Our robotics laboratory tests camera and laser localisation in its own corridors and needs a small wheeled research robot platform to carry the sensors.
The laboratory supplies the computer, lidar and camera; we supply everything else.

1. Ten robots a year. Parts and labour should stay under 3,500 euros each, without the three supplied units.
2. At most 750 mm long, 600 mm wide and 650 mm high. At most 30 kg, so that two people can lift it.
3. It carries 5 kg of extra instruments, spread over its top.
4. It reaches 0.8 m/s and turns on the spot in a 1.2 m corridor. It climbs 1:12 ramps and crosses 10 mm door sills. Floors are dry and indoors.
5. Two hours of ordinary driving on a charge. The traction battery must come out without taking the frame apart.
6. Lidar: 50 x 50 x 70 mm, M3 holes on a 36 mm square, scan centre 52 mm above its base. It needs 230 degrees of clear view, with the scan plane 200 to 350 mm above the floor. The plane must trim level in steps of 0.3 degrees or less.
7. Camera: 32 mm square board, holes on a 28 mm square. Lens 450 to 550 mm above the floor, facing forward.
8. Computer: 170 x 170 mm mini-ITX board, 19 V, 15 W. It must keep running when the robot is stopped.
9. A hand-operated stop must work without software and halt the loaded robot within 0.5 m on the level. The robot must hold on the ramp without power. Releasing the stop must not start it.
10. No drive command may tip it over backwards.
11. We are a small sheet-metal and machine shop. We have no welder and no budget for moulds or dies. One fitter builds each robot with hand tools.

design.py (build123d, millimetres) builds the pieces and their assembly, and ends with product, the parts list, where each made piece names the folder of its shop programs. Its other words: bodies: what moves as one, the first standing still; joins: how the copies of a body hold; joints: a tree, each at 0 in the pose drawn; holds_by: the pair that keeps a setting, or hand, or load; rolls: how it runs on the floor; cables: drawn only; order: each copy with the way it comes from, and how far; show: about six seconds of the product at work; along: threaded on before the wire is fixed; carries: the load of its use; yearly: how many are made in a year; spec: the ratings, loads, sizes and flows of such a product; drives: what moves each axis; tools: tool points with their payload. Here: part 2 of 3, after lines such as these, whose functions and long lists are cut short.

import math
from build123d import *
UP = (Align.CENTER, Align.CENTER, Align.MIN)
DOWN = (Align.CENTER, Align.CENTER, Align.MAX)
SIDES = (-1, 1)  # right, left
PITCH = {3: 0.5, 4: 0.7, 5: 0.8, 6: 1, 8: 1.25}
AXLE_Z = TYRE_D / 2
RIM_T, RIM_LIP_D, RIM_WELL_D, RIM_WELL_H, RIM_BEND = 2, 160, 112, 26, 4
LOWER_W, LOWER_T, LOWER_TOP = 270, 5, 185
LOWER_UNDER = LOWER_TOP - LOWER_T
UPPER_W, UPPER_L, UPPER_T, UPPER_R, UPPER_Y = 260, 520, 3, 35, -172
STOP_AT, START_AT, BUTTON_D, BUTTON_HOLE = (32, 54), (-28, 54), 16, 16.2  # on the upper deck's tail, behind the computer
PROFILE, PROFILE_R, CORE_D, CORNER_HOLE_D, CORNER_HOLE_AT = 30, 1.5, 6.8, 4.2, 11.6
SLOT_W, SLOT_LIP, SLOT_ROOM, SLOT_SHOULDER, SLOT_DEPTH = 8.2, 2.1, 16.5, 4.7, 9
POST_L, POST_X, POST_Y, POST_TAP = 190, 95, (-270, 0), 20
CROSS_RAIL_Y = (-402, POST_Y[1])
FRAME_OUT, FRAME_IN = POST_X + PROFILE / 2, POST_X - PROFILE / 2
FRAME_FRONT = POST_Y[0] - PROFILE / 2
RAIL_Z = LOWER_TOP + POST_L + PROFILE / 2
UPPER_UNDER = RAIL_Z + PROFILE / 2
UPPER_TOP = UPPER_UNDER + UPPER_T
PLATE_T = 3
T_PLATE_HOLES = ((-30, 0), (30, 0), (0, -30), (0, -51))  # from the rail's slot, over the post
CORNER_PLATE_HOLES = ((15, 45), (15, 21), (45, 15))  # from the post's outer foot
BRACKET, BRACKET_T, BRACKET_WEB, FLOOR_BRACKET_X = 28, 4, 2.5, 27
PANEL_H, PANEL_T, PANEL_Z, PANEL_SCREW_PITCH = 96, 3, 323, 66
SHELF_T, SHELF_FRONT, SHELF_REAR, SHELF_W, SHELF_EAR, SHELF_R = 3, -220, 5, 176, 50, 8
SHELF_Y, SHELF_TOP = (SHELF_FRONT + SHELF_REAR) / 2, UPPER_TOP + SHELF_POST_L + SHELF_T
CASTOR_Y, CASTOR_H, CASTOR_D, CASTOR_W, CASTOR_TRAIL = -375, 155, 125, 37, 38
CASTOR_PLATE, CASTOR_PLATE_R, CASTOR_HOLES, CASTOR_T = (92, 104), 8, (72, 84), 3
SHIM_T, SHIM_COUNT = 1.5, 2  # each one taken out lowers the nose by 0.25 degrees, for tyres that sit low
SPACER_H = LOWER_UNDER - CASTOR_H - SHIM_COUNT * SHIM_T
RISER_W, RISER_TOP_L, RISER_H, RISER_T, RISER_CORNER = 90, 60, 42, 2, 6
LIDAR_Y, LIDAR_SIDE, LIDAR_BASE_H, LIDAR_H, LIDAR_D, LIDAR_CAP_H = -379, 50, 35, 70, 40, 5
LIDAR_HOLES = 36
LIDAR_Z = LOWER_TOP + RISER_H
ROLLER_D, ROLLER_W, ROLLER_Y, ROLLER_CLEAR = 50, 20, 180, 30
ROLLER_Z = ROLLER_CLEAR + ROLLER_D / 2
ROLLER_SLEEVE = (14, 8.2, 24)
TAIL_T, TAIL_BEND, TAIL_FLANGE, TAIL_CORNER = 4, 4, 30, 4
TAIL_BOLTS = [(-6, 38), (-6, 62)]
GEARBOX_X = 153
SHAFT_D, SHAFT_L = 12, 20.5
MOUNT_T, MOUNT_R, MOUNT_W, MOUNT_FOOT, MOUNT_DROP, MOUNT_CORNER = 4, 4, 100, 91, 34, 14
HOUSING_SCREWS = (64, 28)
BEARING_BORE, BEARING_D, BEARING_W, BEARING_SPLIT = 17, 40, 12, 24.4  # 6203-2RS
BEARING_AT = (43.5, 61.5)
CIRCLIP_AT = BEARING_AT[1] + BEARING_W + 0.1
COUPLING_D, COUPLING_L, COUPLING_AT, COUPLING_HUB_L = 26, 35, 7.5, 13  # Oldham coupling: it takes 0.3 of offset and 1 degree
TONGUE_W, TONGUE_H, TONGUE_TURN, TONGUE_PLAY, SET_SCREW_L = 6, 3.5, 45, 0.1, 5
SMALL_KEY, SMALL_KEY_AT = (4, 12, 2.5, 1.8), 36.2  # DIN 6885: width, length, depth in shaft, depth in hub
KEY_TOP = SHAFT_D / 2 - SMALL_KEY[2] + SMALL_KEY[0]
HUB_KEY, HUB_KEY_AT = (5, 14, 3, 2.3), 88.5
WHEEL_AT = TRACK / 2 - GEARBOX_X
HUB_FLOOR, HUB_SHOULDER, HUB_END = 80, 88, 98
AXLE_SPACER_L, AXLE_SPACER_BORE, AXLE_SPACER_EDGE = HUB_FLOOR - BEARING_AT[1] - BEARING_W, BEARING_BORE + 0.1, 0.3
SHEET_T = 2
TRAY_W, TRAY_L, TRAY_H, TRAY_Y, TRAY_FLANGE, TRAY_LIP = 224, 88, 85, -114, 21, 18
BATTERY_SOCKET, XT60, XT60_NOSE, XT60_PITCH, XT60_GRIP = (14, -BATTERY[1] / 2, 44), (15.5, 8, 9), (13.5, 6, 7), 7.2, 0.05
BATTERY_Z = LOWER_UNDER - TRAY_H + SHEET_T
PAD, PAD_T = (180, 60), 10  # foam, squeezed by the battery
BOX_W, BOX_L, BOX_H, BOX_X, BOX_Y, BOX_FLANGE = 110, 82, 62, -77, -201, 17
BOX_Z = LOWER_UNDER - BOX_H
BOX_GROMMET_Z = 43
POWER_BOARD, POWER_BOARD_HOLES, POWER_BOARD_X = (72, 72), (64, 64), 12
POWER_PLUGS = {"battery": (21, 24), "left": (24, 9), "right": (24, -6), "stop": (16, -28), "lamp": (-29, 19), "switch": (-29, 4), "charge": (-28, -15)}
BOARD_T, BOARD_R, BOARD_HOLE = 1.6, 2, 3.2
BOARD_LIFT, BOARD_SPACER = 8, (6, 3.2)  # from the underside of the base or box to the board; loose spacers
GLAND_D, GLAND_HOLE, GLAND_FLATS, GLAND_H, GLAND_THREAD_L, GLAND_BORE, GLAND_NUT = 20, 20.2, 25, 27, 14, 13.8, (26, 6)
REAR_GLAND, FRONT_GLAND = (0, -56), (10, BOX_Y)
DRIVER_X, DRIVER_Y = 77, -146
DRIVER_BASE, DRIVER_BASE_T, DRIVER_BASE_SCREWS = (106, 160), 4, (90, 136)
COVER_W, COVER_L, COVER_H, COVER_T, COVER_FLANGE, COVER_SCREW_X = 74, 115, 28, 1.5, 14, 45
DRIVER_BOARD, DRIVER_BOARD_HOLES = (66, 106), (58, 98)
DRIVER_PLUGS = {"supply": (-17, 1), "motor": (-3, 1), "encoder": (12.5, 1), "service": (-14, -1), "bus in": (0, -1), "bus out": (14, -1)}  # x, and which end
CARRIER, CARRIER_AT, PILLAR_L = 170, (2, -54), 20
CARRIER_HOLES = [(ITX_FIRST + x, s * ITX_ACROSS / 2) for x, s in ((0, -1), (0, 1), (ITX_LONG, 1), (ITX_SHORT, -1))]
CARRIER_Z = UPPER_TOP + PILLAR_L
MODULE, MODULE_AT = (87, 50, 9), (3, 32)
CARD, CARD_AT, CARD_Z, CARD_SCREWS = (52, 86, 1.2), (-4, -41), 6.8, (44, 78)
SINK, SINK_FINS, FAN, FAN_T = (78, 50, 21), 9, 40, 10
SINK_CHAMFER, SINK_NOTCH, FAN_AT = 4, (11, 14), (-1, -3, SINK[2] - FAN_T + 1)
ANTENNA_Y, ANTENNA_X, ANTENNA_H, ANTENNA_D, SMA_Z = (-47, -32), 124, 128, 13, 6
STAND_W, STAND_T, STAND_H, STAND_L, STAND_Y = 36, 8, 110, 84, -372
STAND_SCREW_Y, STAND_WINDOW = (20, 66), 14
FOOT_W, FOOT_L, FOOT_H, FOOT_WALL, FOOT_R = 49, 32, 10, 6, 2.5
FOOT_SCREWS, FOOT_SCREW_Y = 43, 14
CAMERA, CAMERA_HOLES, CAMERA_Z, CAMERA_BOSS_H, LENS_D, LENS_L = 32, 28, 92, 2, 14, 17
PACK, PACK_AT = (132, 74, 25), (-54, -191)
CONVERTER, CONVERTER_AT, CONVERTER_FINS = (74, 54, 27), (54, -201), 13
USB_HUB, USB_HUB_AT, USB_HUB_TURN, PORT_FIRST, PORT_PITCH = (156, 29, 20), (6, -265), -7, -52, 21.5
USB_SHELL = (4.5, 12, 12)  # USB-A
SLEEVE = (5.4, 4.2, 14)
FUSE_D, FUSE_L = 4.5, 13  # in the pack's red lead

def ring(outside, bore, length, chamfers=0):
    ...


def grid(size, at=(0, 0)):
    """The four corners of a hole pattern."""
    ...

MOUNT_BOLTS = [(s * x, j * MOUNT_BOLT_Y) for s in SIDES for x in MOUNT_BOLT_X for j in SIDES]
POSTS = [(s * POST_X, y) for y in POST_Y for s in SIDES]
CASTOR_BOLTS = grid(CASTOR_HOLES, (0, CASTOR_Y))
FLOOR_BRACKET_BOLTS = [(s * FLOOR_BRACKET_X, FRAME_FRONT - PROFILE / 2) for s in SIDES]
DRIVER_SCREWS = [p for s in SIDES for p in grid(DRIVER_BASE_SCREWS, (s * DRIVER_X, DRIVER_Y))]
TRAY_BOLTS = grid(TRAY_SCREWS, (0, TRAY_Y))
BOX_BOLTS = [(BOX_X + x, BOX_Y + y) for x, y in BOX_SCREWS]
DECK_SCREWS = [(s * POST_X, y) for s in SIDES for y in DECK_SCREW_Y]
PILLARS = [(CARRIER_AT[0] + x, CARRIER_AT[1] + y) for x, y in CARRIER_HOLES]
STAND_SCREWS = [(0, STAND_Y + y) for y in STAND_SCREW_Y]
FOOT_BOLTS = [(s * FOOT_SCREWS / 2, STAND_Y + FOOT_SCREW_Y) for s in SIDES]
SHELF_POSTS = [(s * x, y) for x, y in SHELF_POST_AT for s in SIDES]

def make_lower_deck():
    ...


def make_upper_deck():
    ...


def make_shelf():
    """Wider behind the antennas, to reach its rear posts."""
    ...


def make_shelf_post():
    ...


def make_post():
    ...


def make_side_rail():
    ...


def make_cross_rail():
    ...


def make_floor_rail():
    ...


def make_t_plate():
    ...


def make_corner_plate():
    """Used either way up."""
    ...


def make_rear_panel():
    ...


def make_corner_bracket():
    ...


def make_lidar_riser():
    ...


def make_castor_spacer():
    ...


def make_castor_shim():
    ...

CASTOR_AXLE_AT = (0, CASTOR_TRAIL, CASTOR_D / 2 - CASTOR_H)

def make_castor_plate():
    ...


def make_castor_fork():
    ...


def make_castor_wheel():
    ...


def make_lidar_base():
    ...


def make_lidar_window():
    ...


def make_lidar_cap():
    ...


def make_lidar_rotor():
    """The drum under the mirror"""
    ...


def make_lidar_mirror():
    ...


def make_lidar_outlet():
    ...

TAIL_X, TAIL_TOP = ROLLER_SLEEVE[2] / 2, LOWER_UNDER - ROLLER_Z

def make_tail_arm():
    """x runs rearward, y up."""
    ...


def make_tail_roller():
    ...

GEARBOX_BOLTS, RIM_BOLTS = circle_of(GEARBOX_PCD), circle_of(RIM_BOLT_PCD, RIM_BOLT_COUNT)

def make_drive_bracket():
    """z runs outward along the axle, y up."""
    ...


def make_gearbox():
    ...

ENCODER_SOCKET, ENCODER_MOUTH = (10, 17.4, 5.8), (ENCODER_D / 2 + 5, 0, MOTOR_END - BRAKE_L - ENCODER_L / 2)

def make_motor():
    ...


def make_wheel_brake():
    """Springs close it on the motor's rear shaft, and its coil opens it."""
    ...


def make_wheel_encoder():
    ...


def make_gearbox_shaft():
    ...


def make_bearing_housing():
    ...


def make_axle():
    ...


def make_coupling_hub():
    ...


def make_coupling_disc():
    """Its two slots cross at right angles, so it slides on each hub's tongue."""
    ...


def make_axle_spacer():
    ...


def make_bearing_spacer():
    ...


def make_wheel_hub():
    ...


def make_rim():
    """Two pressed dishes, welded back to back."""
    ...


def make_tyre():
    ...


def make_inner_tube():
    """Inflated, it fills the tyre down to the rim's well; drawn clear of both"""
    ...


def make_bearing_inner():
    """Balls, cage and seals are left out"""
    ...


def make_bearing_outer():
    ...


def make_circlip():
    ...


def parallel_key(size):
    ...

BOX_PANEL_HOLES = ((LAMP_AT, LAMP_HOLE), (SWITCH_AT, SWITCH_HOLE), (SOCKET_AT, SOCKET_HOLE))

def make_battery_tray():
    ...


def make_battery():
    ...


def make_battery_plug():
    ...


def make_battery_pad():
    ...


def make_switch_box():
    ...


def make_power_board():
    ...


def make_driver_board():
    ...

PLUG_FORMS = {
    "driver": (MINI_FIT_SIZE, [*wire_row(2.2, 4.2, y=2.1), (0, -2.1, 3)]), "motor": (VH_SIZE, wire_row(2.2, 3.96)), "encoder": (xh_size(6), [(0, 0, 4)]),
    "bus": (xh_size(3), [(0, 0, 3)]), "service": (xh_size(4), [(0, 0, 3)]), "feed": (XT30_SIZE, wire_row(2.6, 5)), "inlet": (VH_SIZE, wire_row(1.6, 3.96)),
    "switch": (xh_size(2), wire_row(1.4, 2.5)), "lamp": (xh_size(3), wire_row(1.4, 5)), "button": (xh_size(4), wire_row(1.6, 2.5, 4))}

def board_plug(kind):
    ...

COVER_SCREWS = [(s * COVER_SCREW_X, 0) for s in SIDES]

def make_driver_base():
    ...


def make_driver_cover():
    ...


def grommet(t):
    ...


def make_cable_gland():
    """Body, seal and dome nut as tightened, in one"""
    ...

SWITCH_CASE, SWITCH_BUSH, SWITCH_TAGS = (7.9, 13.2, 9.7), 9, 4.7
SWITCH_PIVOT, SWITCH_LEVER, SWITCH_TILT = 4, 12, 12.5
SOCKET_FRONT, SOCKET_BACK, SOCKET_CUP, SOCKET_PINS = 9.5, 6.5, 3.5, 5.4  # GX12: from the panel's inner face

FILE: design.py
STOP_COLLAR, STOP_HEAD, STOP_RISE, STOP_TRAVEL, STOP_STEM = (20, 5), (30, 14), 27, 4, 13
STOP_BUSH, STOP_DEEP, STOP_TABS, TAB_L = 9.5, 28, 13.3, 6
START_HEAD, START_KEY, START_TRAVEL, START_BUSH, START_DEEP, START_TABS = (18, 2), (12, 2.8), 2.5, 15, 26, 8


def make_switch_body():
    with BuildPart() as body:
        with Locations((0, 0, -SHEET_T)):
            Box(*SWITCH_CASE, align=DOWN)
            Cylinder(6 / 2, SWITCH_BUSH, align=UP)
        with Locations(*[(0, y, -SHEET_T - SWITCH_CASE[2]) for y in (-SWITCH_TAGS, 0)]):
            Box(2, 0.8, 4.2, align=DOWN)  # solder tags
        with Locations((0, 0, 1)):
            Cylinder(2.15, SWITCH_BUSH, align=UP, mode=Mode.SUBTRACT)
    return body.part


def make_switch_lever():
    with BuildPart() as lever:
        with Locations(Location((0, 0, SWITCH_PIVOT), (SWITCH_TILT, 0, 0))):
            Sphere(2.1)
            Cone(1.1, 1.4, SWITCH_LEVER, align=UP)
            with Locations((0, 0, SWITCH_LEVER)):
                Sphere(1.5)
    return lever.part


def panel_nut(d, flats, high):
    with BuildPart() as nut:
        with BuildSketch():
            RegularPolygon(flats / 2, 6, major_radius=False)
            Circle(d / 2, mode=Mode.SUBTRACT)
        extrude(amount=high)
    return nut.part


def make_pilot_lamp():
    with BuildPart() as lamp:
        Cylinder(6, 3, align=UP)
        fillet(lamp.edges().group_by(Axis.Z)[-1], 2)
        Cylinder(5, 22, align=DOWN)
    return lamp.part


def make_charge_socket():
    """GX12, three pins: the charger's plug fits nothing else on the robot."""
    with BuildPart() as socket:
        with Locations((0, 0, -SHEET_T)):
            Cylinder(12 / 2, SOCKET_FRONT, align=UP)
            Cylinder(15 / 2, 2, align=DOWN)
            Cylinder(12 / 2, SOCKET_BACK, align=DOWN)
        chamfer(socket.edges().group_by(Axis.Z)[-1], 0.4)
        with BuildSketch(Plane.XY.offset(1 - SHEET_T)):
            Circle(9.6 / 2)
            with Locations((9.6 / 2, 0)):
                Rectangle(1.2, 2.2)  # for the plug's key
        extrude(amount=SOCKET_FRONT, mode=Mode.SUBTRACT)
        with BuildSketch(Plane.XY.offset(-SHEET_T - SOCKET_BACK - SOCKET_CUP)):
            with PolarLocations(SOCKET_PINS / 2, 3, start_angle=60):
                Circle(1 / 2)
        extrude(amount=SOCKET_CUP + SOCKET_BACK + SOCKET_FRONT - 2)
    return socket.part


def make_stop_body():
    collar, high = STOP_COLLAR
    with BuildPart() as body:
        Cylinder(collar / 2, high, align=UP)
        fillet(body.edges().group_by(Axis.Z)[-1], 1.2)
        Cylinder(BUTTON_D / 2, STOP_BUSH, align=DOWN)
        with Locations((0, 0, high)):
            Cylinder(STOP_STEM / 2 + 0.15, STOP_TRAVEL + 1, align=DOWN, mode=Mode.SUBTRACT)
    return body.part


def make_stop_head():
    across, high = STOP_HEAD
    with BuildPart() as head:
        with Locations((0, 0, STOP_RISE)):
            Cylinder(across / 2, high, align=DOWN)
        fillet(head.edges().group_by(Axis.Z)[-1], high / 2)
        fillet(head.edges().group_by(Axis.Z)[0], 1.5)
        with Locations((0, 0, STOP_COLLAR[1] - 1)):
            Cylinder(STOP_STEM / 2, high, align=UP)
    return head.part


def make_stop_contacts():
    with BuildPart() as contacts:
        with BuildSketch(Plane.XY.offset(-STOP_BUSH)):
            RectangleRounded(STOP_COLLAR[0], STOP_COLLAR[0], 2)
        extrude(amount=-6)
        with Locations((0, 0, -STOP_BUSH)):
            Box(17.8, 17.6, STOP_DEEP - STOP_BUSH, align=DOWN)
        with Locations(*[(s * STOP_TABS / 2, 0, -STOP_DEEP) for s in SIDES]):
            Box(0.5, 2.8, TAB_L, align=DOWN)
    return contacts.part


def make_start_body():
    across, high = START_HEAD
    with BuildPart() as body:
        Cylinder(across / 2, high, align=UP)
        chamfer(body.edges().group_by(Axis.Z)[-1], 0.8)
        Cylinder(BUTTON_D / 2, START_BUSH, align=DOWN)
        Cylinder(BUTTON_D / 2 - 1, START_DEEP, align=DOWN)
        with Locations(*[(s * START_TABS / 2, 0, -START_DEEP) for s in SIDES]):
            Box(0.5, 2.8, TAB_L, align=DOWN)
        with Locations((0, 0, high)):
            Cylinder(START_KEY[0] / 2 + 0.1, START_KEY[1] + START_TRAVEL, align=DOWN, mode=Mode.SUBTRACT)
    return body.part


def make_start_key():
    with BuildPart() as key:
        with Locations((0, 0, START_HEAD[1])):
            Cylinder(START_KEY[0] / 2, START_KEY[1], align=DOWN)
        fillet(key.edges().group_by(Axis.Z)[-1], 0.25)
    return key.part


# ---------------------------------------------------------------- computer

def blocks(rows, z):
    """Small parts on a board: x, y, length, width, height."""
    with BuildPart() as parts:
        for x, y, *size in rows:
            with Locations((x, y, z)):
                Box(*size, align=UP)
    return parts.part


def make_carrier_board():
    with BuildPart() as board:
        with BuildSketch():
            RectangleRounded(CARRIER, CARRIER, BOARD_R)
        extrude(amount=BOARD_T)
        with Locations(*CARRIER_HOLES):
            Hole(BOARD_HOLE / 2)
        with Locations((*CARD_AT, CARD_Z)):
            Box(*CARD, align=DOWN)  # camera expansion card
        with Locations(*[(CARD_AT[0], CARD_AT[1] + s * 28, BOARD_T) for s in SIDES]):
            Box(36, 6, CARD_Z - CARD[2] - BOARD_T, align=UP)  # its connectors
    return board.part


def make_carrier_headers():
    with BuildPart() as headers:
        add(blocks([(-66, 62, 9, 16, 10), (-68, 40, 8, 14, 8), (-32, 77, 30, 8, 9), (-55, 16, 5, 34, 6), (-56, -30, 5, 22, 5), (52, -22, 12, 12, 2),
                    (-38, -55, 10, 10, 2), (-42, -20, 7, 7, 2), (58, 30, 14, 14, 2), (78, -72, 14, 9, 11), (62, 60, 8, 22, 7),
                    (-62, -60, 5, 5, 5), (-54, -72, 5, 5, 5), (44, -48, 9, 18, 3)], BOARD_T))
        add(blocks([(-14, -68, 16, 12, 5), (12, -62, 10, 20, 2), (6, -20, 8, 8, 1)], CARD_Z))  # the card's own camera, socket and chip
    return headers.part


def make_carrier_shells():
    with BuildPart() as shells:
        add(blocks([(75, 4, 21, 16, 10), (78, -15, 15, 14, 7), (79, 28, 12, 15, 6), (72, 54, 8, 26, 3), (-52, 76, 8, 8, 9), (-62, -20, 4, 4, 6), (-63, -36, 4, 4, 6),
                    (-70, -70, 5, 5, 4), (66, -57, 10, 12, 6), (-44, 40, 6, 6, 4)], BOARD_T))
        with Locations(*[(*p, CARD_Z) for p in grid(CARD_SCREWS, CARD_AT)]):
            Cone(2.5, 1.8, 1.5, align=UP)  # heads of the card's screws
    return shells.part


def make_carrier_contacts():
    with BuildPart() as gold:
        add(blocks([(-77, -30, 5, 52, 5), (-79, 14, 6, 6, 5), (-79, 28, 6, 6, 5), (-79, 42, 6, 6, 5), (-79, 56, 6, 6, 5)], BOARD_T))
        for y in ANTENNA_Y:  # RP-SMA sockets
            with Locations((CARRIER / 2 - 4, y, BOARD_T)):
                Box(8, 9, SMA_Z + 3, align=UP)
            with Locations(Location((CARRIER / 2, y, BOARD_T + SMA_Z - 1), (0, 90, 0))):
                Cylinder(6.35 / 2, 16, align=UP)
                Cylinder(0.7, 34, mode=Mode.SUBTRACT)  # for the aerial lead
    return gold.part


def make_gpu_module():
    with BuildPart() as module:
        with BuildSketch():
            RectangleRounded(*MODULE[:2], 3)
        extrude(amount=MODULE[2])
    return module.part


def make_heat_sink():
    long, wide, high = SINK
    gap = (wide - 1.6) / (SINK_FINS - 1)
    with BuildPart() as sink:
        Box(*SINK, align=UP)
        chamfer(sink.edges().filter_by(Axis.Y).group_by(Axis.Z)[-1], SINK_CHAMFER)
        with Locations((0, 0, 3)):
            with GridLocations(long, 0, 2, 1):
                Box(2 * SINK_NOTCH[0], SINK_NOTCH[1], high, align=UP, mode=Mode.SUBTRACT)  # between the fins, at each end
            with GridLocations(0, gap, 1, SINK_FINS - 1):
                Box(long, gap - 1.6, high, align=UP, mode=Mode.SUBTRACT)
        with Locations(FAN_AT):
            Box(FAN + 1, FAN + 6, high, align=UP, mode=Mode.SUBTRACT)  # open to the front
    return sink.part


def make_sink_fan():
    with BuildPart() as fan:
        with BuildSketch():
            RectangleRounded(FAN, FAN, 3)
            Circle(FAN / 2 - 1.3, mode=Mode.SUBTRACT)
            with GridLocations(32, 32, 2, 2):
                Circle(1.6, mode=Mode.SUBTRACT)
        extrude(amount=FAN_T)
        Cylinder(10, FAN_T - 0.5, align=UP)
        with PolarLocations(FAN / 2 - 6, 3):
            Box(11, 3, 1.5, align=UP)  # struts
        with PolarLocations(FAN / 2 - 6.6, 7):
            with Locations((0, 0, 6)):
                Box(8.4, 9, 0.8, rotation=(35, 0, 0))  # blades
    return fan.part


def make_antenna():
    """Screwed on along x, its rod folded upright."""
    reach, r = ANTENNA_X - CARRIER / 2 - 10, ANTENNA_D / 2
    with BuildPart() as antenna:
        with BuildSketch(Plane.XZ):
            Polygon((0, -6), (r, -6), (r, 24), (r - 0.6, 25), (r - 0.6, 27), (r, 28), (r - 0.3, 44), (r - 0.9, 46), (r - 1.8, ANTENNA_H), (0, ANTENNA_H), align=None)
        revolve(axis=Axis.Z)
        fillet(antenna.edges().group_by(Axis.Z)[-1], 3.5)
        with Locations(Location((-reach, 0, 0), (0, 90, 0))):
            Cylinder(r - 1, reach, align=UP)
            Cylinder(6.35 / 2, 7, align=UP, mode=Mode.SUBTRACT)
    return antenna.part


def make_pillar():
    with BuildPart() as pillar:
        with BuildSketch():
            RegularPolygon(5.5 / 2, 6, major_radius=False, rotation=30)
        extrude(amount=PILLAR_L)
        Cylinder(3 / 2, 6, align=DOWN)
        with Locations((0, 0, PILLAR_L)):
            Cylinder(3 / 2, 6, align=DOWN, mode=Mode.SUBTRACT)
    return pillar.part


# ---------------------------------------------------------------- camera, pack, converter and hub

CAMERA_PLANE = Plane((0, 0, CAMERA_Z), (1, 0, 0), (0, -1, 0))


def make_camera_stand():
    """The front face of the upright lies on y = 0."""
    with BuildPart() as stand:
        with BuildSketch(Plane.YZ) as side:
            Polygon((0, 0), (STAND_L, 0), (STAND_L, STAND_T), (STAND_T, STAND_T), (STAND_T, STAND_H), (0, STAND_H), align=None)
            fillet(side.vertices().sort_by_distance((STAND_T, STAND_T))[0], 5)
        extrude(amount=STAND_W / 2, both=True)
        fillet(stand.edges().filter_by(Axis.Y).group_by(Axis.Z)[-1], 2)
        with BuildSketch(CAMERA_PLANE):
            with GridLocations(CAMERA_HOLES, CAMERA_HOLES, 2, 2):
                Circle(2.6)
        extrude(amount=CAMERA_BOSS_H)
        with Locations(CAMERA_PLANE):
            Hole(STAND_WINDOW / 2)  # for the camera's plug
            with GridLocations(CAMERA_HOLES, CAMERA_HOLES, 2, 2):
                Hole(1.7 / 2)  # pilots of the tapping screws
        with Locations(*[(0, y, 0) for y in STAND_SCREW_Y]):
            Cylinder(5 / 2, STAND_T - 1.5, align=UP, mode=Mode.SUBTRACT)  # M4 inserts
    return stand.part


FOOT_SLOT = STAND_W + 0.6
FOOT_FRONT = -FOOT_WALL - 1


def make_camera_foot():
    """A shoe round the stand's heel; the same origin as the stand."""
    with BuildPart() as foot:
        with BuildSketch() as plan:
            with Locations((0, FOOT_FRONT)):
                Rectangle(FOOT_W, FOOT_L, align=(Align.CENTER, Align.MIN))
            with Locations((0, FOOT_FRONT + FOOT_WALL - 1)):
                Rectangle(FOOT_SLOT, FOOT_L, align=(Align.CENTER, Align.MIN), mode=Mode.SUBTRACT)
            fillet(plan.vertices().group_by(Axis.Y)[0] + plan.vertices().group_by(Axis.Y)[1], FOOT_R)
        extrude(amount=FOOT_H)
        with Locations(*[(s * FOOT_SCREWS / 2, FOOT_SCREW_Y) for s in SIDES]):
            Hole(3 / 2)  # M3
    return foot.part


def make_camera():
    with BuildPart() as camera:
        with BuildSketch():
            RectangleRounded(CAMERA, CAMERA, 2)
        extrude(amount=BOARD_T)
        with GridLocations(CAMERA_HOLES, CAMERA_HOLES, 2, 2):
            Hole(1.2)
        Box(16, 16, 6, align=UP)  # lens holder
        Box(24, 5, 4, align=UP)
        Cylinder(LENS_D / 2 - 0.5, LENS_L, align=UP)
        with Locations((0, 0, LENS_L)):
            Cylinder(LENS_D / 2 + 0.5, 4, align=DOWN)
            Cone(2, 5, 2, align=DOWN, mode=Mode.SUBTRACT)
        Box(9, 4, 5, align=DOWN)  # socket
    return camera.part


def make_pack():
    with BuildPart() as pack:
        Box(*PACK, align=UP)
        fillet(pack.edges().filter_by(Axis.X), 6)
        fillet(pack.edges().group_by(Axis.X)[0] + pack.edges().group_by(Axis.X)[-1], 2)
        for s in SIDES:  # open ends of the shrink sleeve
            with BuildSketch(Plane.YZ.offset(s * PACK[0] / 2)):
                with Locations((0, PACK[2] / 2)):
                    SlotOverall(PACK[1] - 14, PACK[2] - 11)
            extrude(amount=0.5, both=True, mode=Mode.SUBTRACT)
    return pack.part


def make_converter():
    long, wide, high = CONVERTER
    gap = (long - 2.4) / (CONVERTER_FINS - 1)
    with BuildPart() as converter:
        Box(*CONVERTER, align=UP)
        fillet(converter.edges().filter_by(Axis.X).group_by(Axis.Z)[-1], 5)
        with BuildSketch(Plane.YZ):
            with Locations((0, high / 2)):
                Rectangle(wide + 2, high + 2)
            Rectangle(wide - 8, high - 6, align=(Align.CENTER, Align.MIN), mode=Mode.SUBTRACT)
            Rectangle(wide + 2, 6, mode=Mode.SUBTRACT)
        groove = extrude(amount=(gap - 2.4) / 2, both=True, mode=Mode.PRIVATE)
        with GridLocations(gap, 0, CONVERTER_FINS - 1, 1):
            add(groove, mode=Mode.SUBTRACT)
    return converter.part


PORTS = [Pos(PORT_FIRST + k * PORT_PITCH, 0, USB_HUB[2]) for k in range(6)]
END_PORT = Location((-USB_HUB[0] / 2, 0, USB_HUB[2] / 2), (0, -90, 0))
DONGLE_PORT, ADAPTER_PORT, CAMERA_PORT = 2, 4, 5


def make_usb_hub():
    with BuildPart() as hub:
        Box(*USB_HUB, align=UP)
        fillet(hub.edges().filter_by(Axis.X), 2)
        for s in SIDES:  # seams of the end caps
            with BuildSketch(Plane.YZ.offset(s * (USB_HUB[0] / 2 - 2))):
                with Locations((0, USB_HUB[2] / 2)):
                    Rectangle(*USB_HUB[1:])
                    RectangleRounded(USB_HUB[1] - 1, USB_HUB[2] - 1, 1.5, mode=Mode.SUBTRACT)
            extrude(amount=0.2, both=True, mode=Mode.SUBTRACT)
        with Locations(*PORTS, END_PORT):
            Box(USB_SHELL[0] + 0.1, USB_SHELL[1] + 0.1, USB_SHELL[2], align=DOWN, mode=Mode.SUBTRACT)
    return hub.part


def make_usb_hub_ports():
    with BuildPart() as tongues:
        with Locations(*[p for k, p in enumerate(PORTS) if k not in (DONGLE_PORT, ADAPTER_PORT, CAMERA_PORT)], END_PORT):
            with Locations((0, 0, -1)):
                Box(USB_SHELL[0], USB_SHELL[1], USB_SHELL[2] - 1, align=DOWN)
    return tongues.part


def usb_plug(thick, wide, long):
    with BuildPart() as plug:
        with BuildSketch():
            RectangleRounded(thick, wide, 2)
        extrude(amount=long)
        chamfer(plug.edges().group_by(Axis.Z)[-1], 1)
        Box(*USB_SHELL, align=DOWN)
    return plug.part


ADAPTER_NECK, ADAPTER_H, HOOD_H = 11, 41, 86


def make_can_adapter():
    with BuildPart() as adapter:
        for z, size in ((ADAPTER_NECK, (12, 20)), (ADAPTER_NECK + 8, (16, 33)), (ADAPTER_H, (16, 33))):
            with BuildSketch(Plane.XY.offset(z)):
                RectangleRounded(*size, 3)
        loft(ruled=True)
        with Locations(*[(0, s * 15, ADAPTER_NECK + 5) for s in SIDES]):
            Cylinder(4, 18, align=UP)  # thumb screws
        with Locations((0, 0, ADAPTER_H)):
            Box(8.4, 17.1, 5, align=DOWN, mode=Mode.SUBTRACT)  # D-sub 9 socket
    return adapter.part


def make_can_plug():
    with BuildPart() as hood:
        for z, size in ((ADAPTER_H + 4, (15, 31)), (ADAPTER_H + 16, (15, 31)), (HOOD_H, (14, 17))):
            with BuildSketch(Plane.XY.offset(z)):
                RectangleRounded(*size, 2)
        loft(ruled=True)
        with Locations((0, 0, ADAPTER_H + 4)):
            Box(16, 33, 4, align=UP)  # collar of the hood
        with Locations(*[(0, s * 12.5, ADAPTER_H + 4) for s in SIDES]):
            Cylinder(2.4, 4, align=DOWN)  # jack screws
        with Locations(*[Location((s * 7.3, 0, ADAPTER_H + 26), (0, 90, 0)) for s in SIDES]):
            Cylinder(2.2, 4, mode=Mode.SUBTRACT)  # sunk screw that holds its halves
        with Locations((0, 0, ADAPTER_H - 5)):
            Box(8.3, 17, 9, align=UP)  # D-sub 9 shell
    return hood.part


BARREL_L, BARREL_NECK, CHARGE_PLUG_L = 54, (7, 33, 3), 22


def make_barrel_joint():
    with BuildPart() as joint:
        with BuildSketch(Plane.XZ):
            neck, low, high = BARREL_NECK[0] / 2, BARREL_NECK[1], BARREL_NECK[1] + BARREL_NECK[2]
            Polygon((0, 0), (3, 0), (5.5, 9), (5.5, low), (neck, low), (neck, high), (4.8, high), (4.8, 47), (2.8, BARREL_L), (0, BARREL_L), align=None)
        revolve(axis=Axis.Z)
    return joint.part


def make_barrel_ring():
    """The line socket's metal mouth."""
    with BuildPart() as mouth:
        with Locations((0, 0, BARREL_NECK[1])):
            add(ring(10, BARREL_NECK[0], BARREL_NECK[2]))
    return mouth.part


def make_charge_plug():
    with BuildPart() as plug:
        Cone(2.6, 4, 8, align=UP)
        with Locations((0, 0, 8)):
            Cylinder(4, CHARGE_PLUG_L - 8, align=UP)
    return plug.part


def make_charge_plug_barrel():
    with BuildPart() as barrel:
        with Locations((0, 0, CHARGE_PLUG_L)):
            add(ring(5.5, 2.5, 10))
    return barrel.part


def make_cable_tag():
    """A T-shaped flag label folded round a lead that runs along z."""
    with BuildPart() as tag:
        Cylinder(2, 8)
        with BuildSketch(Plane.XZ):
            Rectangle(4, 8, align=(Align.MIN, Align.CENTER))
            with Locations((7.5, 0)):
                RectangleRounded(9, 26, 1)
        extrude(amount=0.3, both=True)
        Hole(1.6)
    return tag.part


def make_pack_fuse():
    with BuildPart() as fuse:
        Cylinder(FUSE_D / 2, FUSE_L, align=UP)
        fillet(fuse.edges().filter_by(GeomType.CIRCLE), 1)
    return fuse.part


# ---------------------------------------------------------------- fasteners

CAP_HEAD = {3: (5.5, 2.5), 5: (8.5, 4), 6: (10, 5), 8: (13, 6)}  # ISO 4762: head, key
BUTTON_HEAD = {3: (5.7, 1.65, 2), 4: (7.6, 2.2, 2.5), 6: (10.5, 3.3, 4), 8: (14, 4.4, 5)}  # ISO 7380: head, height, key
WASHER = {6: (12, 6.4, 1.6), 8: (16, 8.4, 1.6)}  # ISO 7089
END_WASHER, RAIL_WASHER = (23, 8.4, 4), (17, 6.4, 3)  # DIN 6340


def cap_screw(d, length):
    head, key = CAP_HEAD[d]
    with BuildPart() as screw:
        Cylinder(head / 2, d, align=UP)
        Cylinder(d / 2, length, align=DOWN)
        chamfer(screw.edges().group_by(Axis.Z)[0] + screw.edges().group_by(Axis.Z)[-1], d / 12)
        with BuildSketch(Plane.XY.offset(d)):
            RegularPolygon(key / 2, 6, major_radius=False)
        extrude(amount=-0.55 * d, mode=Mode.SUBTRACT)
    return screw.part


def button_screw(d, length):
    head, high, key = BUTTON_HEAD[d]
    with BuildPart() as screw:
        with BuildSketch(Plane.XZ):
            with BuildLine():
                Polyline((0.62 * key, high), (0, high), (0, -length), (0.4 * d, -length), (d / 2, 0.1 * d - length), (d / 2, 0), (head / 2, 0), (head / 2, 0.15 * high))
                RadiusArc((head / 2, 0.15 * high), (0.62 * key, high), -0.55 * head)
            make_face()
        revolve(axis=Axis.Z)
        with BuildSketch(Plane.XY.offset(high)):
            RegularPolygon(key / 2, 6, major_radius=False)
        extrude(amount=-0.6 * high, mode=Mode.SUBTRACT)
    return screw.part


def make_set_screw():
    with BuildPart() as screw:
        Cylinder(4 / 2, SET_SCREW_L, align=DOWN)
        chamfer(screw.edges().group_by(Axis.Z)[0], 0.45)
        with BuildSketch():
            RegularPolygon(2 / 2, 6, major_radius=False)
        extrude(amount=-2, mode=Mode.SUBTRACT)
    return screw.part


def make_camera_screw():
    with BuildPart() as screw:
        Cylinder(2.1, 1.8, align=UP)
        fillet(screw.edges().group_by(Axis.Z)[-1], 0.7)
        Cylinder(1.1, 7.75, align=DOWN)
        with Locations((0, 0, -7.75)):
            Cone(0.2, 1.1, 1.75, align=DOWN)
    return screw.part


def make_stand_insert():
    with BuildPart() as insert:
        Cylinder(5 / 2, 6, align=DOWN)
        Hole(4 / 2)
    return insert.part


def make_flange_nut():
    with BuildPart() as nut:
        add(panel_nut(6, 10, 6))
        Cylinder(7.1, 1.1, align=UP)
        with Locations((0, 0, 1.1)):
            Cone(7.1, 4.9, 0.9, align=UP)
        Hole(6 / 2)
    return nut.part


def make_castor_nut():
    with BuildPart() as nut:
        add(panel_nut(8, 13, 6.8))
        with Locations((0, 0, 6.8)):
            Cone(6.1, 5.2, 2.4, align=UP)
        Hole(8 / 2)
    return nut.part


def hammer_head():
    """Under the lips of a slot that runs along x; the lips' underside is z = 0."""
    with BuildPart() as head:
        with BuildSketch(Plane.YZ):
            Polygon((-8, 0), (-8, -2.4), (-6.2, -4.2), (6.2, -4.2), (8, -2.4), (8, 0), align=None)
        extrude(amount=3.9, both=True)
        Box(7.8, 7.8, 1.6, align=UP)
    return head.part


def make_slot_nut():
    with BuildPart() as nut:
        add(hammer_head())
        Hole(6 / 2)
    return nut.part


T_BOLT_L = 20


def make_t_bolt():
    with BuildPart() as bolt:
        add(hammer_head())
        Cylinder(6 / 2, T_BOLT_L, align=UP)
        chamfer(bolt.edges().group_by(Axis.Z)[-1], 0.6)
    return bolt.part


# ---------------------------------------------------------------- places

def seat(at, normal, along=None):
    """A place on a face: z is its normal, x runs `along`."""
    return Location(Plane(origin=at, x_dir=along, z_dir=normal))


def lift(z):
    return Pos(0, 0, z)


def on(place, points, z=0):
    return [place * Pos(x, y, z) for x, y in points]


def under(place, points, z=0):
    return [p * FLIP for p in on(place, points, z)]


X, Y, Z = Vector(1, 0, 0), Vector(0, 1, 0), Vector(0, 0, 1)
FLIP = Rot(180, 0, 0)
ON_LOWER, UNDER_LOWER, ON_UPPER, UNDER_UPPER = lift(LOWER_TOP), lift(LOWER_UNDER), lift(UPPER_TOP), lift(UPPER_UNDER)
DRIVES = [seat((s * GEARBOX_X, 0, AXLE_Z), s * X, s * Y) for s in SIDES]
MOTORS = [DRIVES[0], DRIVES[1] * Rot(0, 0, 180)]  # both sockets face forward
WHEELS = [d * lift(WHEEL_AT) for d in DRIVES]
DRIVERS = [Pos(s * DRIVER_X, DRIVER_Y, LOWER_TOP) for s in SIDES]
BOX = Pos(BOX_X, BOX_Y, BOX_Z)
POWER = BOX * Pos(POWER_BOARD_X, 0, BOARD_LIFT)
BOX_OUTLET = BOX * seat((BOX_W / 2, 0, BOX_GROMMET_Z), X, Y)
GLANDS = [Location((*at, LOWER_TOP), (0, 0, turn)) for at, turn in ((REAR_GLAND, 0), (FRONT_GLAND, 90))]
TAIL = seat((TAIL_X, ROLLER_Y, ROLLER_Z), X, Y)
COUPLING_HUBS = [d * p for d in DRIVES for p in (lift(COUPLING_AT), lift(COUPLING_AT + COUPLING_L) * Rot(0, 180, 0))]
BATTERY_AT = Pos(0, TRAY_Y, BATTERY_Z)
BATTERY_PLUG = BATTERY_AT * seat(BATTERY_SOCKET, -Y, X)
LAMP, SWITCH, SOCKET = [BOX * seat((-BOX_W / 2, *at), -X, Z) for at, _ in BOX_PANEL_HOLES]
PANEL_Y = POST_Y[1] + PROFILE / 2
STOP, START = on(ON_UPPER, (STOP_AT, START_AT))
CASTOR = Pos(0, CASTOR_Y, CASTOR_H)
LIDAR = Pos(0, LIDAR_Y, LIDAR_Z)
COMPUTER = Pos(*CARRIER_AT, CARRIER_Z)
SINK_AT = COMPUTER * Pos(*MODULE_AT, BOARD_T + MODULE[2])
STAND = Pos(0, STAND_Y, UPPER_TOP)
CAMERA_AT = STAND * Location(CAMERA_PLANE) * lift(CAMERA_BOSS_H)
HUB_AT = Location((*USB_HUB_AT, UPPER_TOP), (0, 0, USB_HUB_TURN))
BARREL = seat((96, -242, 454), (0.3, -0.2, 0.93))
FUSE = seat((6, -240, 428), (0.5, -0.2, 0.85))
CHARGE_PLUG = seat((-103, -286, UPPER_TOP + 4), (0.26, -0.97, 0))


def power_socket(name, high, along):
    """The mouth of a socket on the power board."""
    return POWER * seat((*POWER_PLUGS[name], BOARD_T + high), Z, along)


def driver_socket(k, name, high, proud=0):
    x, end = DRIVER_PLUGS[name]
    return DRIVERS[k] * seat((x, end * (DRIVER_BOARD[1] / 2 + proud), BOARD_LIFT + BOARD_T + high), end * Y, -end * X)


XH_TOP, XH_MIDDLE, CONTACT_DEEP, VH_CONTACT_DEEP = 7.1, 3.5, 6, 9
SOCKETS = {
    "driver": [*(power_socket(side, 11.9, Y) for side in ("right", "left")), *(driver_socket(k, "supply", 5.3, 1) for k in (0, 1))],
    "motor": [driver_socket(k, "motor", 4.8, 0.4) for k in (0, 1)],
    "encoder": [*(driver_socket(k, "encoder", XH_MIDDLE) for k in (0, 1)), *(m * seat(ENCODER_MOUTH, X, Y) for m in MOTORS)],
    "bus": [driver_socket(k, name, XH_MIDDLE) for k, name in ((0, "bus in"), (0, "bus out"), (1, "bus in"))], "service": [driver_socket(0, "service", XH_MIDDLE)],
    "feed": [power_socket("battery", 10.1, -Y)], "inlet": [power_socket("charge", 11.2, -Y)],
    "switch": [power_socket("switch", XH_TOP, Y)], "lamp": [power_socket("lamp", XH_TOP, Y)], "button": [power_socket("stop", XH_TOP, -X)]}

FLOOR_BRACKETS = [seat((s * FLOOR_BRACKET_X, FRAME_FRONT, LOWER_TOP), Z, -Y) for s in SIDES]
RAIL_BRACKETS = [seat((s * FRAME_IN, y + way * PROFILE / 2, RAIL_Z), way * Y, -s * X) for y, way in zip(CROSS_RAIL_Y, (1, -1)) for s in SIDES]

# Slots that take a nut or a T-bolt: each place lies on the profile's face, x along the slot
FLOOR_SLOTS = [seat((s * FLOOR_BRACKET_X, FRAME_FRONT, LOWER_TOP + PROFILE / 2), -Y, X) for s in SIDES]
CROSS_SLOTS = [b * Pos(PROFILE / 2, 0, 0) for b in RAIL_BRACKETS]
SIDE_SLOTS = [b * seat((0, 0, PROFILE / 2), X, Z) for b in RAIL_BRACKETS]
PANEL_SLOTS = [seat((x, PANEL_Y, z), Y, Z) for x, z in grid((2 * POST_X, PANEL_SCREW_PITCH), (0, PANEL_Z))]
DECK_SLOTS = [seat((x, y, UPPER_UNDER), Z, Y) for x, y in DECK_SCREWS]
RAIL_T_SLOTS = [seat((s * FRAME_OUT, y + dy, RAIL_Z), s * X, Y) for s in SIDES for y in POST_Y for dy, _ in T_PLATE_HOLES[:2]]
POST_T_SLOTS = [seat((s * FRAME_OUT, y, RAIL_Z + dz), s * X, Z) for s in SIDES for y in POST_Y for _, dz in T_PLATE_HOLES[2:]]
FOOT_T_SLOTS = [seat((s * (FRAME_OUT - dx), FRAME_FRONT, LOWER_TOP + dz), -Y, Z) for s in SIDES for dx, dz in CORNER_PLATE_HOLES[:2]]
FLOOR_T_SLOTS = [seat((s * (FRAME_OUT - dx), FRAME_FRONT, LOWER_TOP + dz), -Y, X) for s in SIDES for dx, dz in CORNER_PLATE_HOLES[2:]]
BRACKET_SLOTS = FLOOR_SLOTS + CROSS_SLOTS + SIDE_SLOTS
T_SLOTS = RAIL_T_SLOTS + POST_T_SLOTS + FOOT_T_SLOTS + FLOOR_T_SLOTS
SLEEVE_RUNS = [[(-18, -239, 451), (-34, -240, 446)], [(63, -272, 516), (65, -272, 499)]]
SLEEVES = [seat((Vector(a) + b) / 2, Vector(b) - a) * lift(-SLEEVE[2] / 2) for a, b in SLEEVE_RUNS]
TAG_RUNS = [[(-121, -213, 345), (-121, -205, 329)], [(-112, -63, 300), (-116, -53, 285)]]  # straight stretches of two leads
TAGS = [seat((Vector(a) + b) / 2, Vector(b) - a, (Vector(b) - a).cross(Z - X - Y)) for a, b in TAG_RUNS]

if __name__ == "__main__":
    post, side_rail, cross_rail, t_plate, corner_plate, bracket = make_post(), make_side_rail(), make_cross_rail(), make_t_plate(), make_corner_plate(), make_corner_bracket()
    mount, gearbox, motor, brake, encoder, shaft = make_drive_bracket(), make_gearbox(), make_motor(), make_wheel_brake(), make_wheel_encoder(), make_gearbox_shaft()
    housing, axle, spacer, hub = make_bearing_housing(), make_axle(), make_axle_spacer(), make_wheel_hub()
    coupling_hub, coupling_disc, set_screw = make_coupling_hub(), make_coupling_disc(), make_set_screw()
    inner, outer, circlip, small_key, hub_key = make_bearing_inner(), make_bearing_outer(), make_circlip(), parallel_key(SMALL_KEY), parallel_key(HUB_KEY)
    distance, rim, tyre, tube, shim = make_bearing_spacer(), make_rim(), make_tyre(), make_inner_tube(), make_castor_shim()
    base, cover, board, antenna, pillar = make_driver_base(), make_driver_cover(), make_driver_board(), make_antenna(), make_pillar()
    slot_nut, t_bolt, flange_nut, castor_nut, camera_screw = make_slot_nut(), make_t_bolt(), make_flange_nut(), make_castor_nut(), make_camera_screw()
    m3x5, m3x6, m3x8, m3x10, m4x6, m4x8 = (button_screw(*size) for size in ((3, 5), (3, 6), (3, 8), (3, 10), (4, 6), (4, 8)))
    m6x10, m6x12, m6x16, m8x20 = (button_screw(*size) for size in ((6, 10), (6, 12), (6, 16), (8, 20)))
    cap5x12, cap6x16, cap8x50 = cap_screw(5, 12), cap_screw(6, 16), cap_screw(8, 50)
    washer6, washer8, end_washer = ring(*WASHER[6]), ring(*WASHER[8]), ring(*END_WASHER)
    shelf_post, insert, tag = make_shelf_post(), make_stand_insert(), make_cable_tag()
    driver_spacer, box_spacer = (ring(*BOARD_SPACER, BOARD_LIFT - t) for t in (DRIVER_BASE_T, SHEET_T))
    gland, gland_nut, sleeve = make_cable_gland(), panel_nut(GLAND_D, *GLAND_NUT), ring(*SLEEVE)
    plugs = {kind: board_plug(kind) for kind in PLUG_FORMS}
    WASHER_T = WASHER[6][2]

    assembly = Compound(children=[
        UNDER_LOWER * make_lower_deck(),  # Lower deck-1
        UNDER_UPPER * make_upper_deck(),  # Upper deck-1
        *[p * post for p in on(ON_LOWER, POSTS)],  # Post
        *[seat((s * POST_X, UPPER_Y, RAIL_Z), Y, X) * side_rail for s in SIDES],  # Side rail
        *[seat((0, y, RAIL_Z), X, Y) * cross_rail for y in CROSS_RAIL_Y],  # Cross rail
        seat((0, POST_Y[0], LOWER_TOP + PROFILE / 2), X, Y) * make_floor_rail(),  # Floor rail-1
        *[seat((s * FRAME_OUT, y, RAIL_Z), s * X, s * Y) * t_plate for s in SIDES for y in POST_Y],  # T plate
        *[seat((s * FRAME_OUT, FRAME_FRONT - PLATE_T * (s > 0), LOWER_TOP), s * Y, -s * X) * corner_plate for s in SIDES],  # Corner plate
        *[p * bracket for p in FLOOR_BRACKETS + RAIL_BRACKETS],  # Corner bracket
        seat((0, PANEL_Y + PANEL_T, PANEL_Z), -Y, X) * make_rear_panel(),  # Rear panel-1
        *[p * lift(-SLOT_LIP) * t_bolt for p in T_SLOTS],  # T-bolt
        *[p * lift(PLATE_T) * flange_nut for p in T_SLOTS],  # Flange nut
        *[p * flange_nut for p in under(UNDER_LOWER, FLOOR_BRACKET_BOLTS + [(0, POST_Y[0])]) + under(UNDER_LOWER, MOUNT_BOLTS, -MOUNT_T)],  # Flange nut
        *[p * lift(-SLOT_LIP) * slot_nut for p in BRACKET_SLOTS + PANEL_SLOTS + DECK_SLOTS],  # Slot nut
        *[p * lift(BRACKET_T) * m6x12 for p in BRACKET_SLOTS],  # Slot screw
        *[p * lift(PANEL_T) * m6x10 for p in PANEL_SLOTS],  # Panel screw
        *[p * lift(UPPER_T + WASHER_T) * m6x12 for p in DECK_SLOTS],  # Slot screw
        *[p * lift(UPPER_T) * washer6 for p in DECK_SLOTS],  # Washer M6
        Pos(0, POST_Y[0], LOWER_TOP + PROFILE) * ring(*RAIL_WASHER),  # Rail washer-1
        Pos(0, POST_Y[0], LOWER_TOP + PROFILE + RAIL_WASHER[2]) * cap_screw(6, 45),  # Floor rail bolt-1
        *[p * m6x16 for p in on(ON_LOWER, FLOOR_BRACKET_BOLTS, BRACKET_T) + on(ON_LOWER, MOUNT_BOLTS)],  # Deck bolt
        *[p * m8x20 for p in under(UNDER_LOWER, POSTS)],  # Post screw
        *[p * gland for p in GLANDS],  # Cable gland
        *[p * lift(-LOWER_T) * FLIP * gland_nut for p in GLANDS],  # Cable gland nut

        TAIL * make_tail_arm(),  # Tail arm-1
        *[p * m6x16 for p in on(ON_LOWER, TAIL_BOLTS)],  # Deck bolt
        *[p * flange_nut for p in under(UNDER_LOWER, TAIL_BOLTS, -TAIL_T)],  # Flange nut
        TAIL * lift(-TAIL_X) * make_tail_roller(),  # Tail roller-1
        TAIL * FLIP * ring(*ROLLER_SLEEVE),  # Tail roller sleeve-1
        TAIL * FLIP * lift(ROLLER_SLEEVE[2]) * washer8,  # Tail washer-1
        TAIL * FLIP * lift(ROLLER_SLEEVE[2] + WASHER_T) * cap_screw(8, 40),  # Tail bolt-1
        TAIL * lift(TAIL_T) * castor_nut,  # Tail nut-1

        CASTOR * make_castor_spacer(),  # Castor spacer-1
        *[CASTOR * lift(SPACER_H + k * SHIM_T) * shim for k in range(SHIM_COUNT)],  # Castor shim
        CASTOR * make_castor_plate(),  # Castor plate-1
        CASTOR * make_castor_fork(),  # Castor fork-1
        CASTOR * Location(CASTOR_AXLE_AT, (0, 90, 0)) * make_castor_wheel(),  # Castor wheel-1
        Pos(0, CASTOR_Y, LOWER_TOP) * make_lidar_riser(),  # Lidar riser-1
        *[p * washer8 for p in on(ON_LOWER, CASTOR_BOLTS, RISER_T)],  # Washer M8
        *[p * cap8x50 for p in on(ON_LOWER, CASTOR_BOLTS, RISER_T + WASHER_T)],  # Castor bolt
        *[p * castor_nut for p in under(CASTOR, grid(CASTOR_HOLES), -CASTOR_T)],  # Castor nut
        LIDAR * make_lidar_base(),  # Lidar base-1
        LIDAR * make_lidar_window(),  # Lidar window-1
        LIDAR * make_lidar_cap(),  # Lidar cap-1
        LIDAR * make_lidar_rotor(),  # Lidar rotor-1
        LIDAR * make_lidar_mirror(),  # Lidar mirror-1
        LIDAR * make_lidar_outlet(),  # Lidar outlet-1
        *[p * m3x6 for p in under(LIDAR, grid((LIDAR_HOLES,) * 2), -RISER_T)],  # Lidar screw

        *[d * mount for d in DRIVES],  # Drive bracket
        *[d * gearbox for d in MOTORS],  # Gearbox
        *[d * motor for d in MOTORS],  # Wheel motor
        *[d * brake for d in MOTORS],  # Wheel brake
        *[d * encoder for d in MOTORS],  # Wheel encoder
        *[d * shaft for d in DRIVES],  # Gearbox shaft
        *[p * cap5x12 for d in DRIVES for p in on(d, GEARBOX_BOLTS, MOUNT_T)],  # Gearbox screw
        *[d * housing for d in DRIVES],  # Bearing housing
        *[p * cap6x16 for d in DRIVES for p in under(d, grid(HOUSING_SCREWS))],  # Housing screw
        *[p * coupling_hub for p in COUPLING_HUBS],  # Coupling hub
        *[p * seat((0, KEY_TOP + SET_SCREW_L, COUPLING_HUB_L / 2), Y, X) * set_screw for p in COUPLING_HUBS],  # Coupling screw
        *[d * lift(COUPLING_AT + COUPLING_L / 2) * coupling_disc for d in DRIVES],  # Coupling disc
        *[d * axle for d in DRIVES],  # Axle
        *[d * seat((0, SHAFT_D / 2 - SMALL_KEY[2], SMALL_KEY_AT), Y, Z) * small_key for d in DRIVES],  # Coupling key
        *[d * seat((0, BEARING_BORE / 2 - HUB_KEY[2], HUB_KEY_AT), Y, Z) * hub_key for d in DRIVES],  # Hub key
        *[d * lift(z) * inner for d in DRIVES for z in BEARING_AT],  # Bearing inner ring
        *[d * lift(z) * outer for d in DRIVES for z in BEARING_AT],  # Bearing outer ring
        *[d * lift(BEARING_AT[0] + BEARING_W) * distance for d in DRIVES],  # Bearing spacer
        *[d * lift(CIRCLIP_AT) * circlip for d in DRIVES],  # Circlip
        *[d * lift(HUB_FLOOR - AXLE_SPACER_L) * spacer for d in DRIVES],  # Axle spacer
        *[d * hub for d in DRIVES],  # Wheel hub
        *[w * rim for w in WHEELS],  # Rim
        *[w * tyre for w in WHEELS],  # Tyre
        *[w * tube for w in WHEELS],  # Inner tube
        *[p * m6x12 for w in WHEELS for p in on(w, RIM_BOLTS, RIM_T)],  # Rim screw
        *[d * lift(HUB_END) * end_washer for d in DRIVES],  # End washer
        *[d * lift(HUB_END + END_WASHER[2]) * m8x20 for d in DRIVES],  # End screw

        Pos(0, TRAY_Y, LOWER_UNDER - TRAY_H) * make_battery_tray(),  # Battery tray-1
        BATTERY_AT * make_battery(),  # Traction battery-1
        BATTERY_PLUG * make_battery_plug(),  # Battery plug-1
        Pos(0, TRAY_Y, LOWER_UNDER - PAD_T) * make_battery_pad(),  # Battery pad-1
        *[p * m4x6 for p in under(UNDER_LOWER, TRAY_BOLTS + BOX_BOLTS, -SHEET_T)],  # Tray screw
        BOX * make_switch_box(),  # Switch box-1
        BOX_OUTLET * grommet(SHEET_T),  # Box grommet-1
        POWER * make_power_board(),  # Power board-1
        SWITCH * make_switch_body(),  # Main switch-1
        SWITCH * make_switch_lever(),  # Main switch lever-1
        SWITCH * panel_nut(6, 8, 2),  # Main switch nut-1
        LAMP * make_pilot_lamp(),  # Pilot lamp-1
        LAMP * lift(-SHEET_T) * FLIP * panel_nut(10, 13, 2),  # Pilot lamp nut-1
        SOCKET * make_charge_socket(),  # Charge socket-1
        SOCKET * panel_nut(12, 14, 2),  # Charge socket nut-1
        STOP * make_stop_body(),  # Stop button-1
        STOP * make_stop_head(),  # Stop button head-1
        STOP * lift(-UPPER_T) * FLIP * ring(STOP_COLLAR[0], BUTTON_D, 4),  # Stop button nut-1
        STOP * make_stop_contacts(),  # Stop button contacts-1
        START * make_start_body(),  # Start button-1
        START * make_start_key(),  # Start button key-1
        START * lift(-UPPER_T) * FLIP * panel_nut(BUTTON_D, 18, 3),  # Start button nut-1
        *[d * base for d in DRIVERS],  # Driver base
        *[d * lift(BOARD_LIFT) * board for d in DRIVERS],  # Driver board
        *[d * lift(DRIVER_BASE_T) * cover for d in DRIVERS],  # Driver cover
        *[p * driver_spacer for d in DRIVERS for p in on(d, grid(DRIVER_BOARD_HOLES), DRIVER_BASE_T)],  # Driver spacer
        *[p * box_spacer for p in on(POWER, grid(POWER_BOARD_HOLES), SHEET_T - BOARD_LIFT)],  # Box spacer
        *[p * m3x8 for d in DRIVERS for p in on(d, grid(DRIVER_BOARD_HOLES), BOARD_LIFT + BOARD_T)],  # Board screw
        *[p * m3x10 for p in on(POWER, grid(POWER_BOARD_HOLES), BOARD_T)],  # Power board screw
        *[p * m3x6 for p in on(COMPUTER, CARRIER_HOLES, BOARD_T)],  # Computer screw
        *[p * m3x5 for d in DRIVERS for p in on(d, COVER_SCREWS, DRIVER_BASE_T + COVER_T)],  # Cover screw
        *[p * m4x8 for p in on(ON_LOWER, DRIVER_SCREWS, DRIVER_BASE_T)],  # Driver screw
        *[p * plugs["driver"] for p in SOCKETS["driver"]],  # Driver plug
        *[p * plugs["motor"] for p in SOCKETS["motor"]],  # Motor plug
        *[p * plugs["encoder"] for p in SOCKETS["encoder"]],  # Encoder plug
        *[p * plugs["bus"] for p in SOCKETS["bus"]],  # Bus plug
        *[p * plugs["service"] for p in SOCKETS["service"]],  # Service plug
        *[p * plugs["feed"] for p in SOCKETS["feed"]],  # Feed plug
        *[p * plugs["inlet"] for p in SOCKETS["inlet"]],  # Inlet plug
        *[p * plugs["switch"] for p in SOCKETS["switch"]],  # Switch plug
        *[p * plugs["lamp"] for p in SOCKETS["lamp"]],  # Lamp plug
        *[p * plugs["button"] for p in SOCKETS["button"]],  # Button plug

        *[p * shelf_post for p in on(ON_UPPER, SHELF_POSTS)],  # Shelf post
        lift(SHELF_TOP - SHELF_T) * make_shelf(),  # Shelf-1
        *[p * m4x8 for p in under(UNDER_UPPER, SHELF_POSTS) + on(lift(SHELF_TOP), SHELF_POSTS)],  # Shelf screw
        *[p * pillar for p in on(ON_UPPER, PILLARS)],  # Pillar
        COMPUTER * make_carrier_board(),  # Computer carrier-1
        COMPUTER * make_carrier_headers(),  # Computer headers-1
        COMPUTER * make_carrier_shells(),  # Computer sockets-1
        COMPUTER * make_carrier_contacts(),  # Computer contacts-1
        COMPUTER * Pos(*MODULE_AT, BOARD_T) * make_gpu_module(),  # GPU module-1
        SINK_AT * make_heat_sink(),  # Heat sink-1
        SINK_AT * Pos(FAN_AT) * make_sink_fan(),  # Heat sink fan-1
        *[COMPUTER * Pos(ANTENNA_X, y, BOARD_T + SMA_Z - 1) * antenna for y in ANTENNA_Y],  # Antenna
        STAND * make_camera_stand(),  # Camera stand-1
        STAND * make_camera_foot(),  # Camera foot-1
        *[p * insert for p in under(ON_UPPER, STAND_SCREWS)],  # Stand insert
        *[p * m4x8 for p in under(UNDER_UPPER, STAND_SCREWS)],  # Stand screw
        *[p * m3x8 for p in under(UNDER_UPPER, FOOT_BOLTS)],  # Foot screw
        CAMERA_AT * make_camera(),  # Camera-1
        *[p * camera_screw for p in on(CAMERA_AT, grid((CAMERA_HOLES,) * 2), BOARD_T)],  # Camera screw
        Pos(*PACK_AT, UPPER_TOP) * make_pack(),  # Computer battery-1
        Pos(*CONVERTER_AT, UPPER_TOP) * make_converter(),  # Converter-1
        HUB_AT * make_usb_hub(),  # USB hub-1
        HUB_AT * make_usb_hub_ports(),  # USB hub ports-1
        HUB_AT * PORTS[DONGLE_PORT] * usb_plug(7, 16, 30),  # Serial dongle-1
        HUB_AT * PORTS[CAMERA_PORT] * usb_plug(8, 16, 28),  # Camera plug-1
        HUB_AT * PORTS[ADAPTER_PORT] * usb_plug(12, 20, ADAPTER_NECK),  # CAN adapter neck-1
        HUB_AT * PORTS[ADAPTER_PORT] * make_can_adapter(),  # CAN adapter-1
        HUB_AT * PORTS[ADAPTER_PORT] * make_can_plug(),  # CAN plug-1
        BARREL * make_barrel_joint(),  # Supply plug-1
        BARREL * make_barrel_ring(),  # Supply plug ring-1
        CHARGE_PLUG * make_charge_plug(),  # Charge plug-1
        CHARGE_PLUG * make_charge_plug_barrel(),  # Charge plug barrel-1
        FUSE * make_pack_fuse(),  # Pack fuse-1
        *[p * tag for p in TAGS],  # Cable tag
        *[p * sleeve for p in SLEEVES],  # Cable sleeve
    ])


# ---------------------------------------------------------------- product

def made(name, material, finish):
    return {name: {"folder": name.lower().replace(" ", "_"), "material": material, "finish": finish}}


def sold(name, material, finish, grams, **more):
    return {"bought": name, "material": material, "finish": finish, "grams": grams, **more}


def thread(male, d, start, end, pitch=None, at=(0, 0)):
    return {"male": male, "d": d, "pitch": pitch or PITCH[d], "from": [*at, start], "to": [*at, end]}


def copies(name, first, last=None):
    return [f"{name}-{k}" for k in range(first, (last or first) + 1)]


def put(names, way=None, travel=40):
    return {"put": names, "from": list(way), "travel": travel} if way else {"put": names}


def spot(place, x=0, y=0, z=0):
    return tuple(round(v, 2) for v in (place * Pos(x, y, z)).position)


GEARMOTOR = "planetary gear motor 52 mm, 24 V, 60 W, 50:1, 60 rpm, 7 N m, with spring-applied brake 0.1 N m 24 V 3 W and Hall encoder of 64 counts"
COUPLING_UNIT = "Oldham coupling 26 x 35, all metal, bores 12 with keyways and M4 set screws, 10 N m, 20 N m at peak"
ROLLER_UNIT = "apparatus wheel 50 x 20, plain bore 14 with axle sleeve for M8, polyurethane tread, 50 kg"
GLAND_UNIT = "cable gland M20 x 1.5 with long thread and locknut, cable 7 to 13 mm, nylon"
CASTOR_UNIT = "swivel castor, top plate 104 x 92, 125 x 37 nylon, 200 kg"
LIDAR_UNIT = "scanning lidar, 270 degrees, 40 Hz, 10 m, 10 to 30 V 3.6 W, Ethernet, with direct drive motor and optical encoder"
TYRE_UNIT = "pneumatic wheel 4.10/3.50-5, 292 x 104, turf tread, with inner tube, on a welded steel disc rim with 4 holes on 90, 120 kg at 1.5 bar"
COMPUTER_UNIT = "Jetson TX2 developer kit, 5.5 to 19.6 V, 15 W"
SWITCH_UNIT = "miniature toggle switch, on-off, 6 mm bush, 3 A 30 V DC"
LAMP_UNIT = "domed LED pilot lamp for a 10 mm hole, 24 V 15 mA"
SOCKET_UNIT = "round panel socket GX12-3 with solder cups, 125 V 5 A"
STOP_UNIT = "latching mushroom emergency stop switch for a 16 mm hole, 30 mm head, one NC contact, 24 V 3 A"
START_UNIT = "flush momentary push button for a 16 mm hole, one NO contact, 24 V 3 A"
BARREL_UNIT = "DC barrel plug and line socket 5.5 x 2.5, 12 V 5 A"
HUB_UNIT = "USB 3 hub, 7 ports, 5 V"
ADAPTER_UNIT = "USB to CAN adapter with D-sub 9 socket, 5 V"
PLUG_UNIT = "DC barrel plug 5.5 x 2.1, 12 V 3 A"
SHEET, EXTRUSION, BLACK, SILVER = "aluminium 5052-H32", "aluminium 6063-T6", "black paint", "aluminium"

PIECES = {
    **made("Lower deck", "aluminium 6061-T6", BLACK), **made("Upper deck", SHEET, BLACK),
    **made("Shelf", SHEET, BLACK), **made("Shelf post", "aluminium 6061-T6", SILVER),
    **made("Post", EXTRUSION, SILVER), **made("Side rail", EXTRUSION, SILVER), **made("Cross rail", EXTRUSION, SILVER), **made("Floor rail", EXTRUSION, SILVER),
    **made("T plate", SHEET, SILVER), **made("Corner plate", SHEET, BLACK), **made("Rear panel", SHEET, BLACK),
    **made("Lidar riser", "steel DC01", BLACK), **made("Castor spacer", "aluminium 6061-T6", BLACK), **made("Castor shim", SHEET, SILVER),
    **made("Drive bracket", "mild steel S235", BLACK), **made("Bearing housing", "aluminium 6061-T6", SILVER),
    **made("Axle", "steel C45", "blackened steel"), **made("Axle spacer", "steel C45", "blackened steel"),
    **made("Bearing spacer", "aluminium 6061-T6", SILVER), **made("Wheel hub", "aluminium 7075-T6", SILVER),
    **made("Tail arm", "mild steel S235", BLACK),
    **made("Battery tray", SHEET, BLACK), **made("Battery pad", "foam", "dark grey foam"), **made("Switch box", SHEET, BLACK),
    **made("Power board", "FR4", "green"), **made("Driver board", "FR4", "green"), **made("Driver base", SHEET, BLACK), **made("Driver cover", SHEET, BLACK),
    **made("Camera stand", "PA12", "black plastic"), **made("Camera foot", "aluminium 6061-T6", SILVER),
    "Corner bracket": sold("corner bracket 28 x 28 x 28 for profile 30, die-cast", "aluminium A380", SILVER, 20),
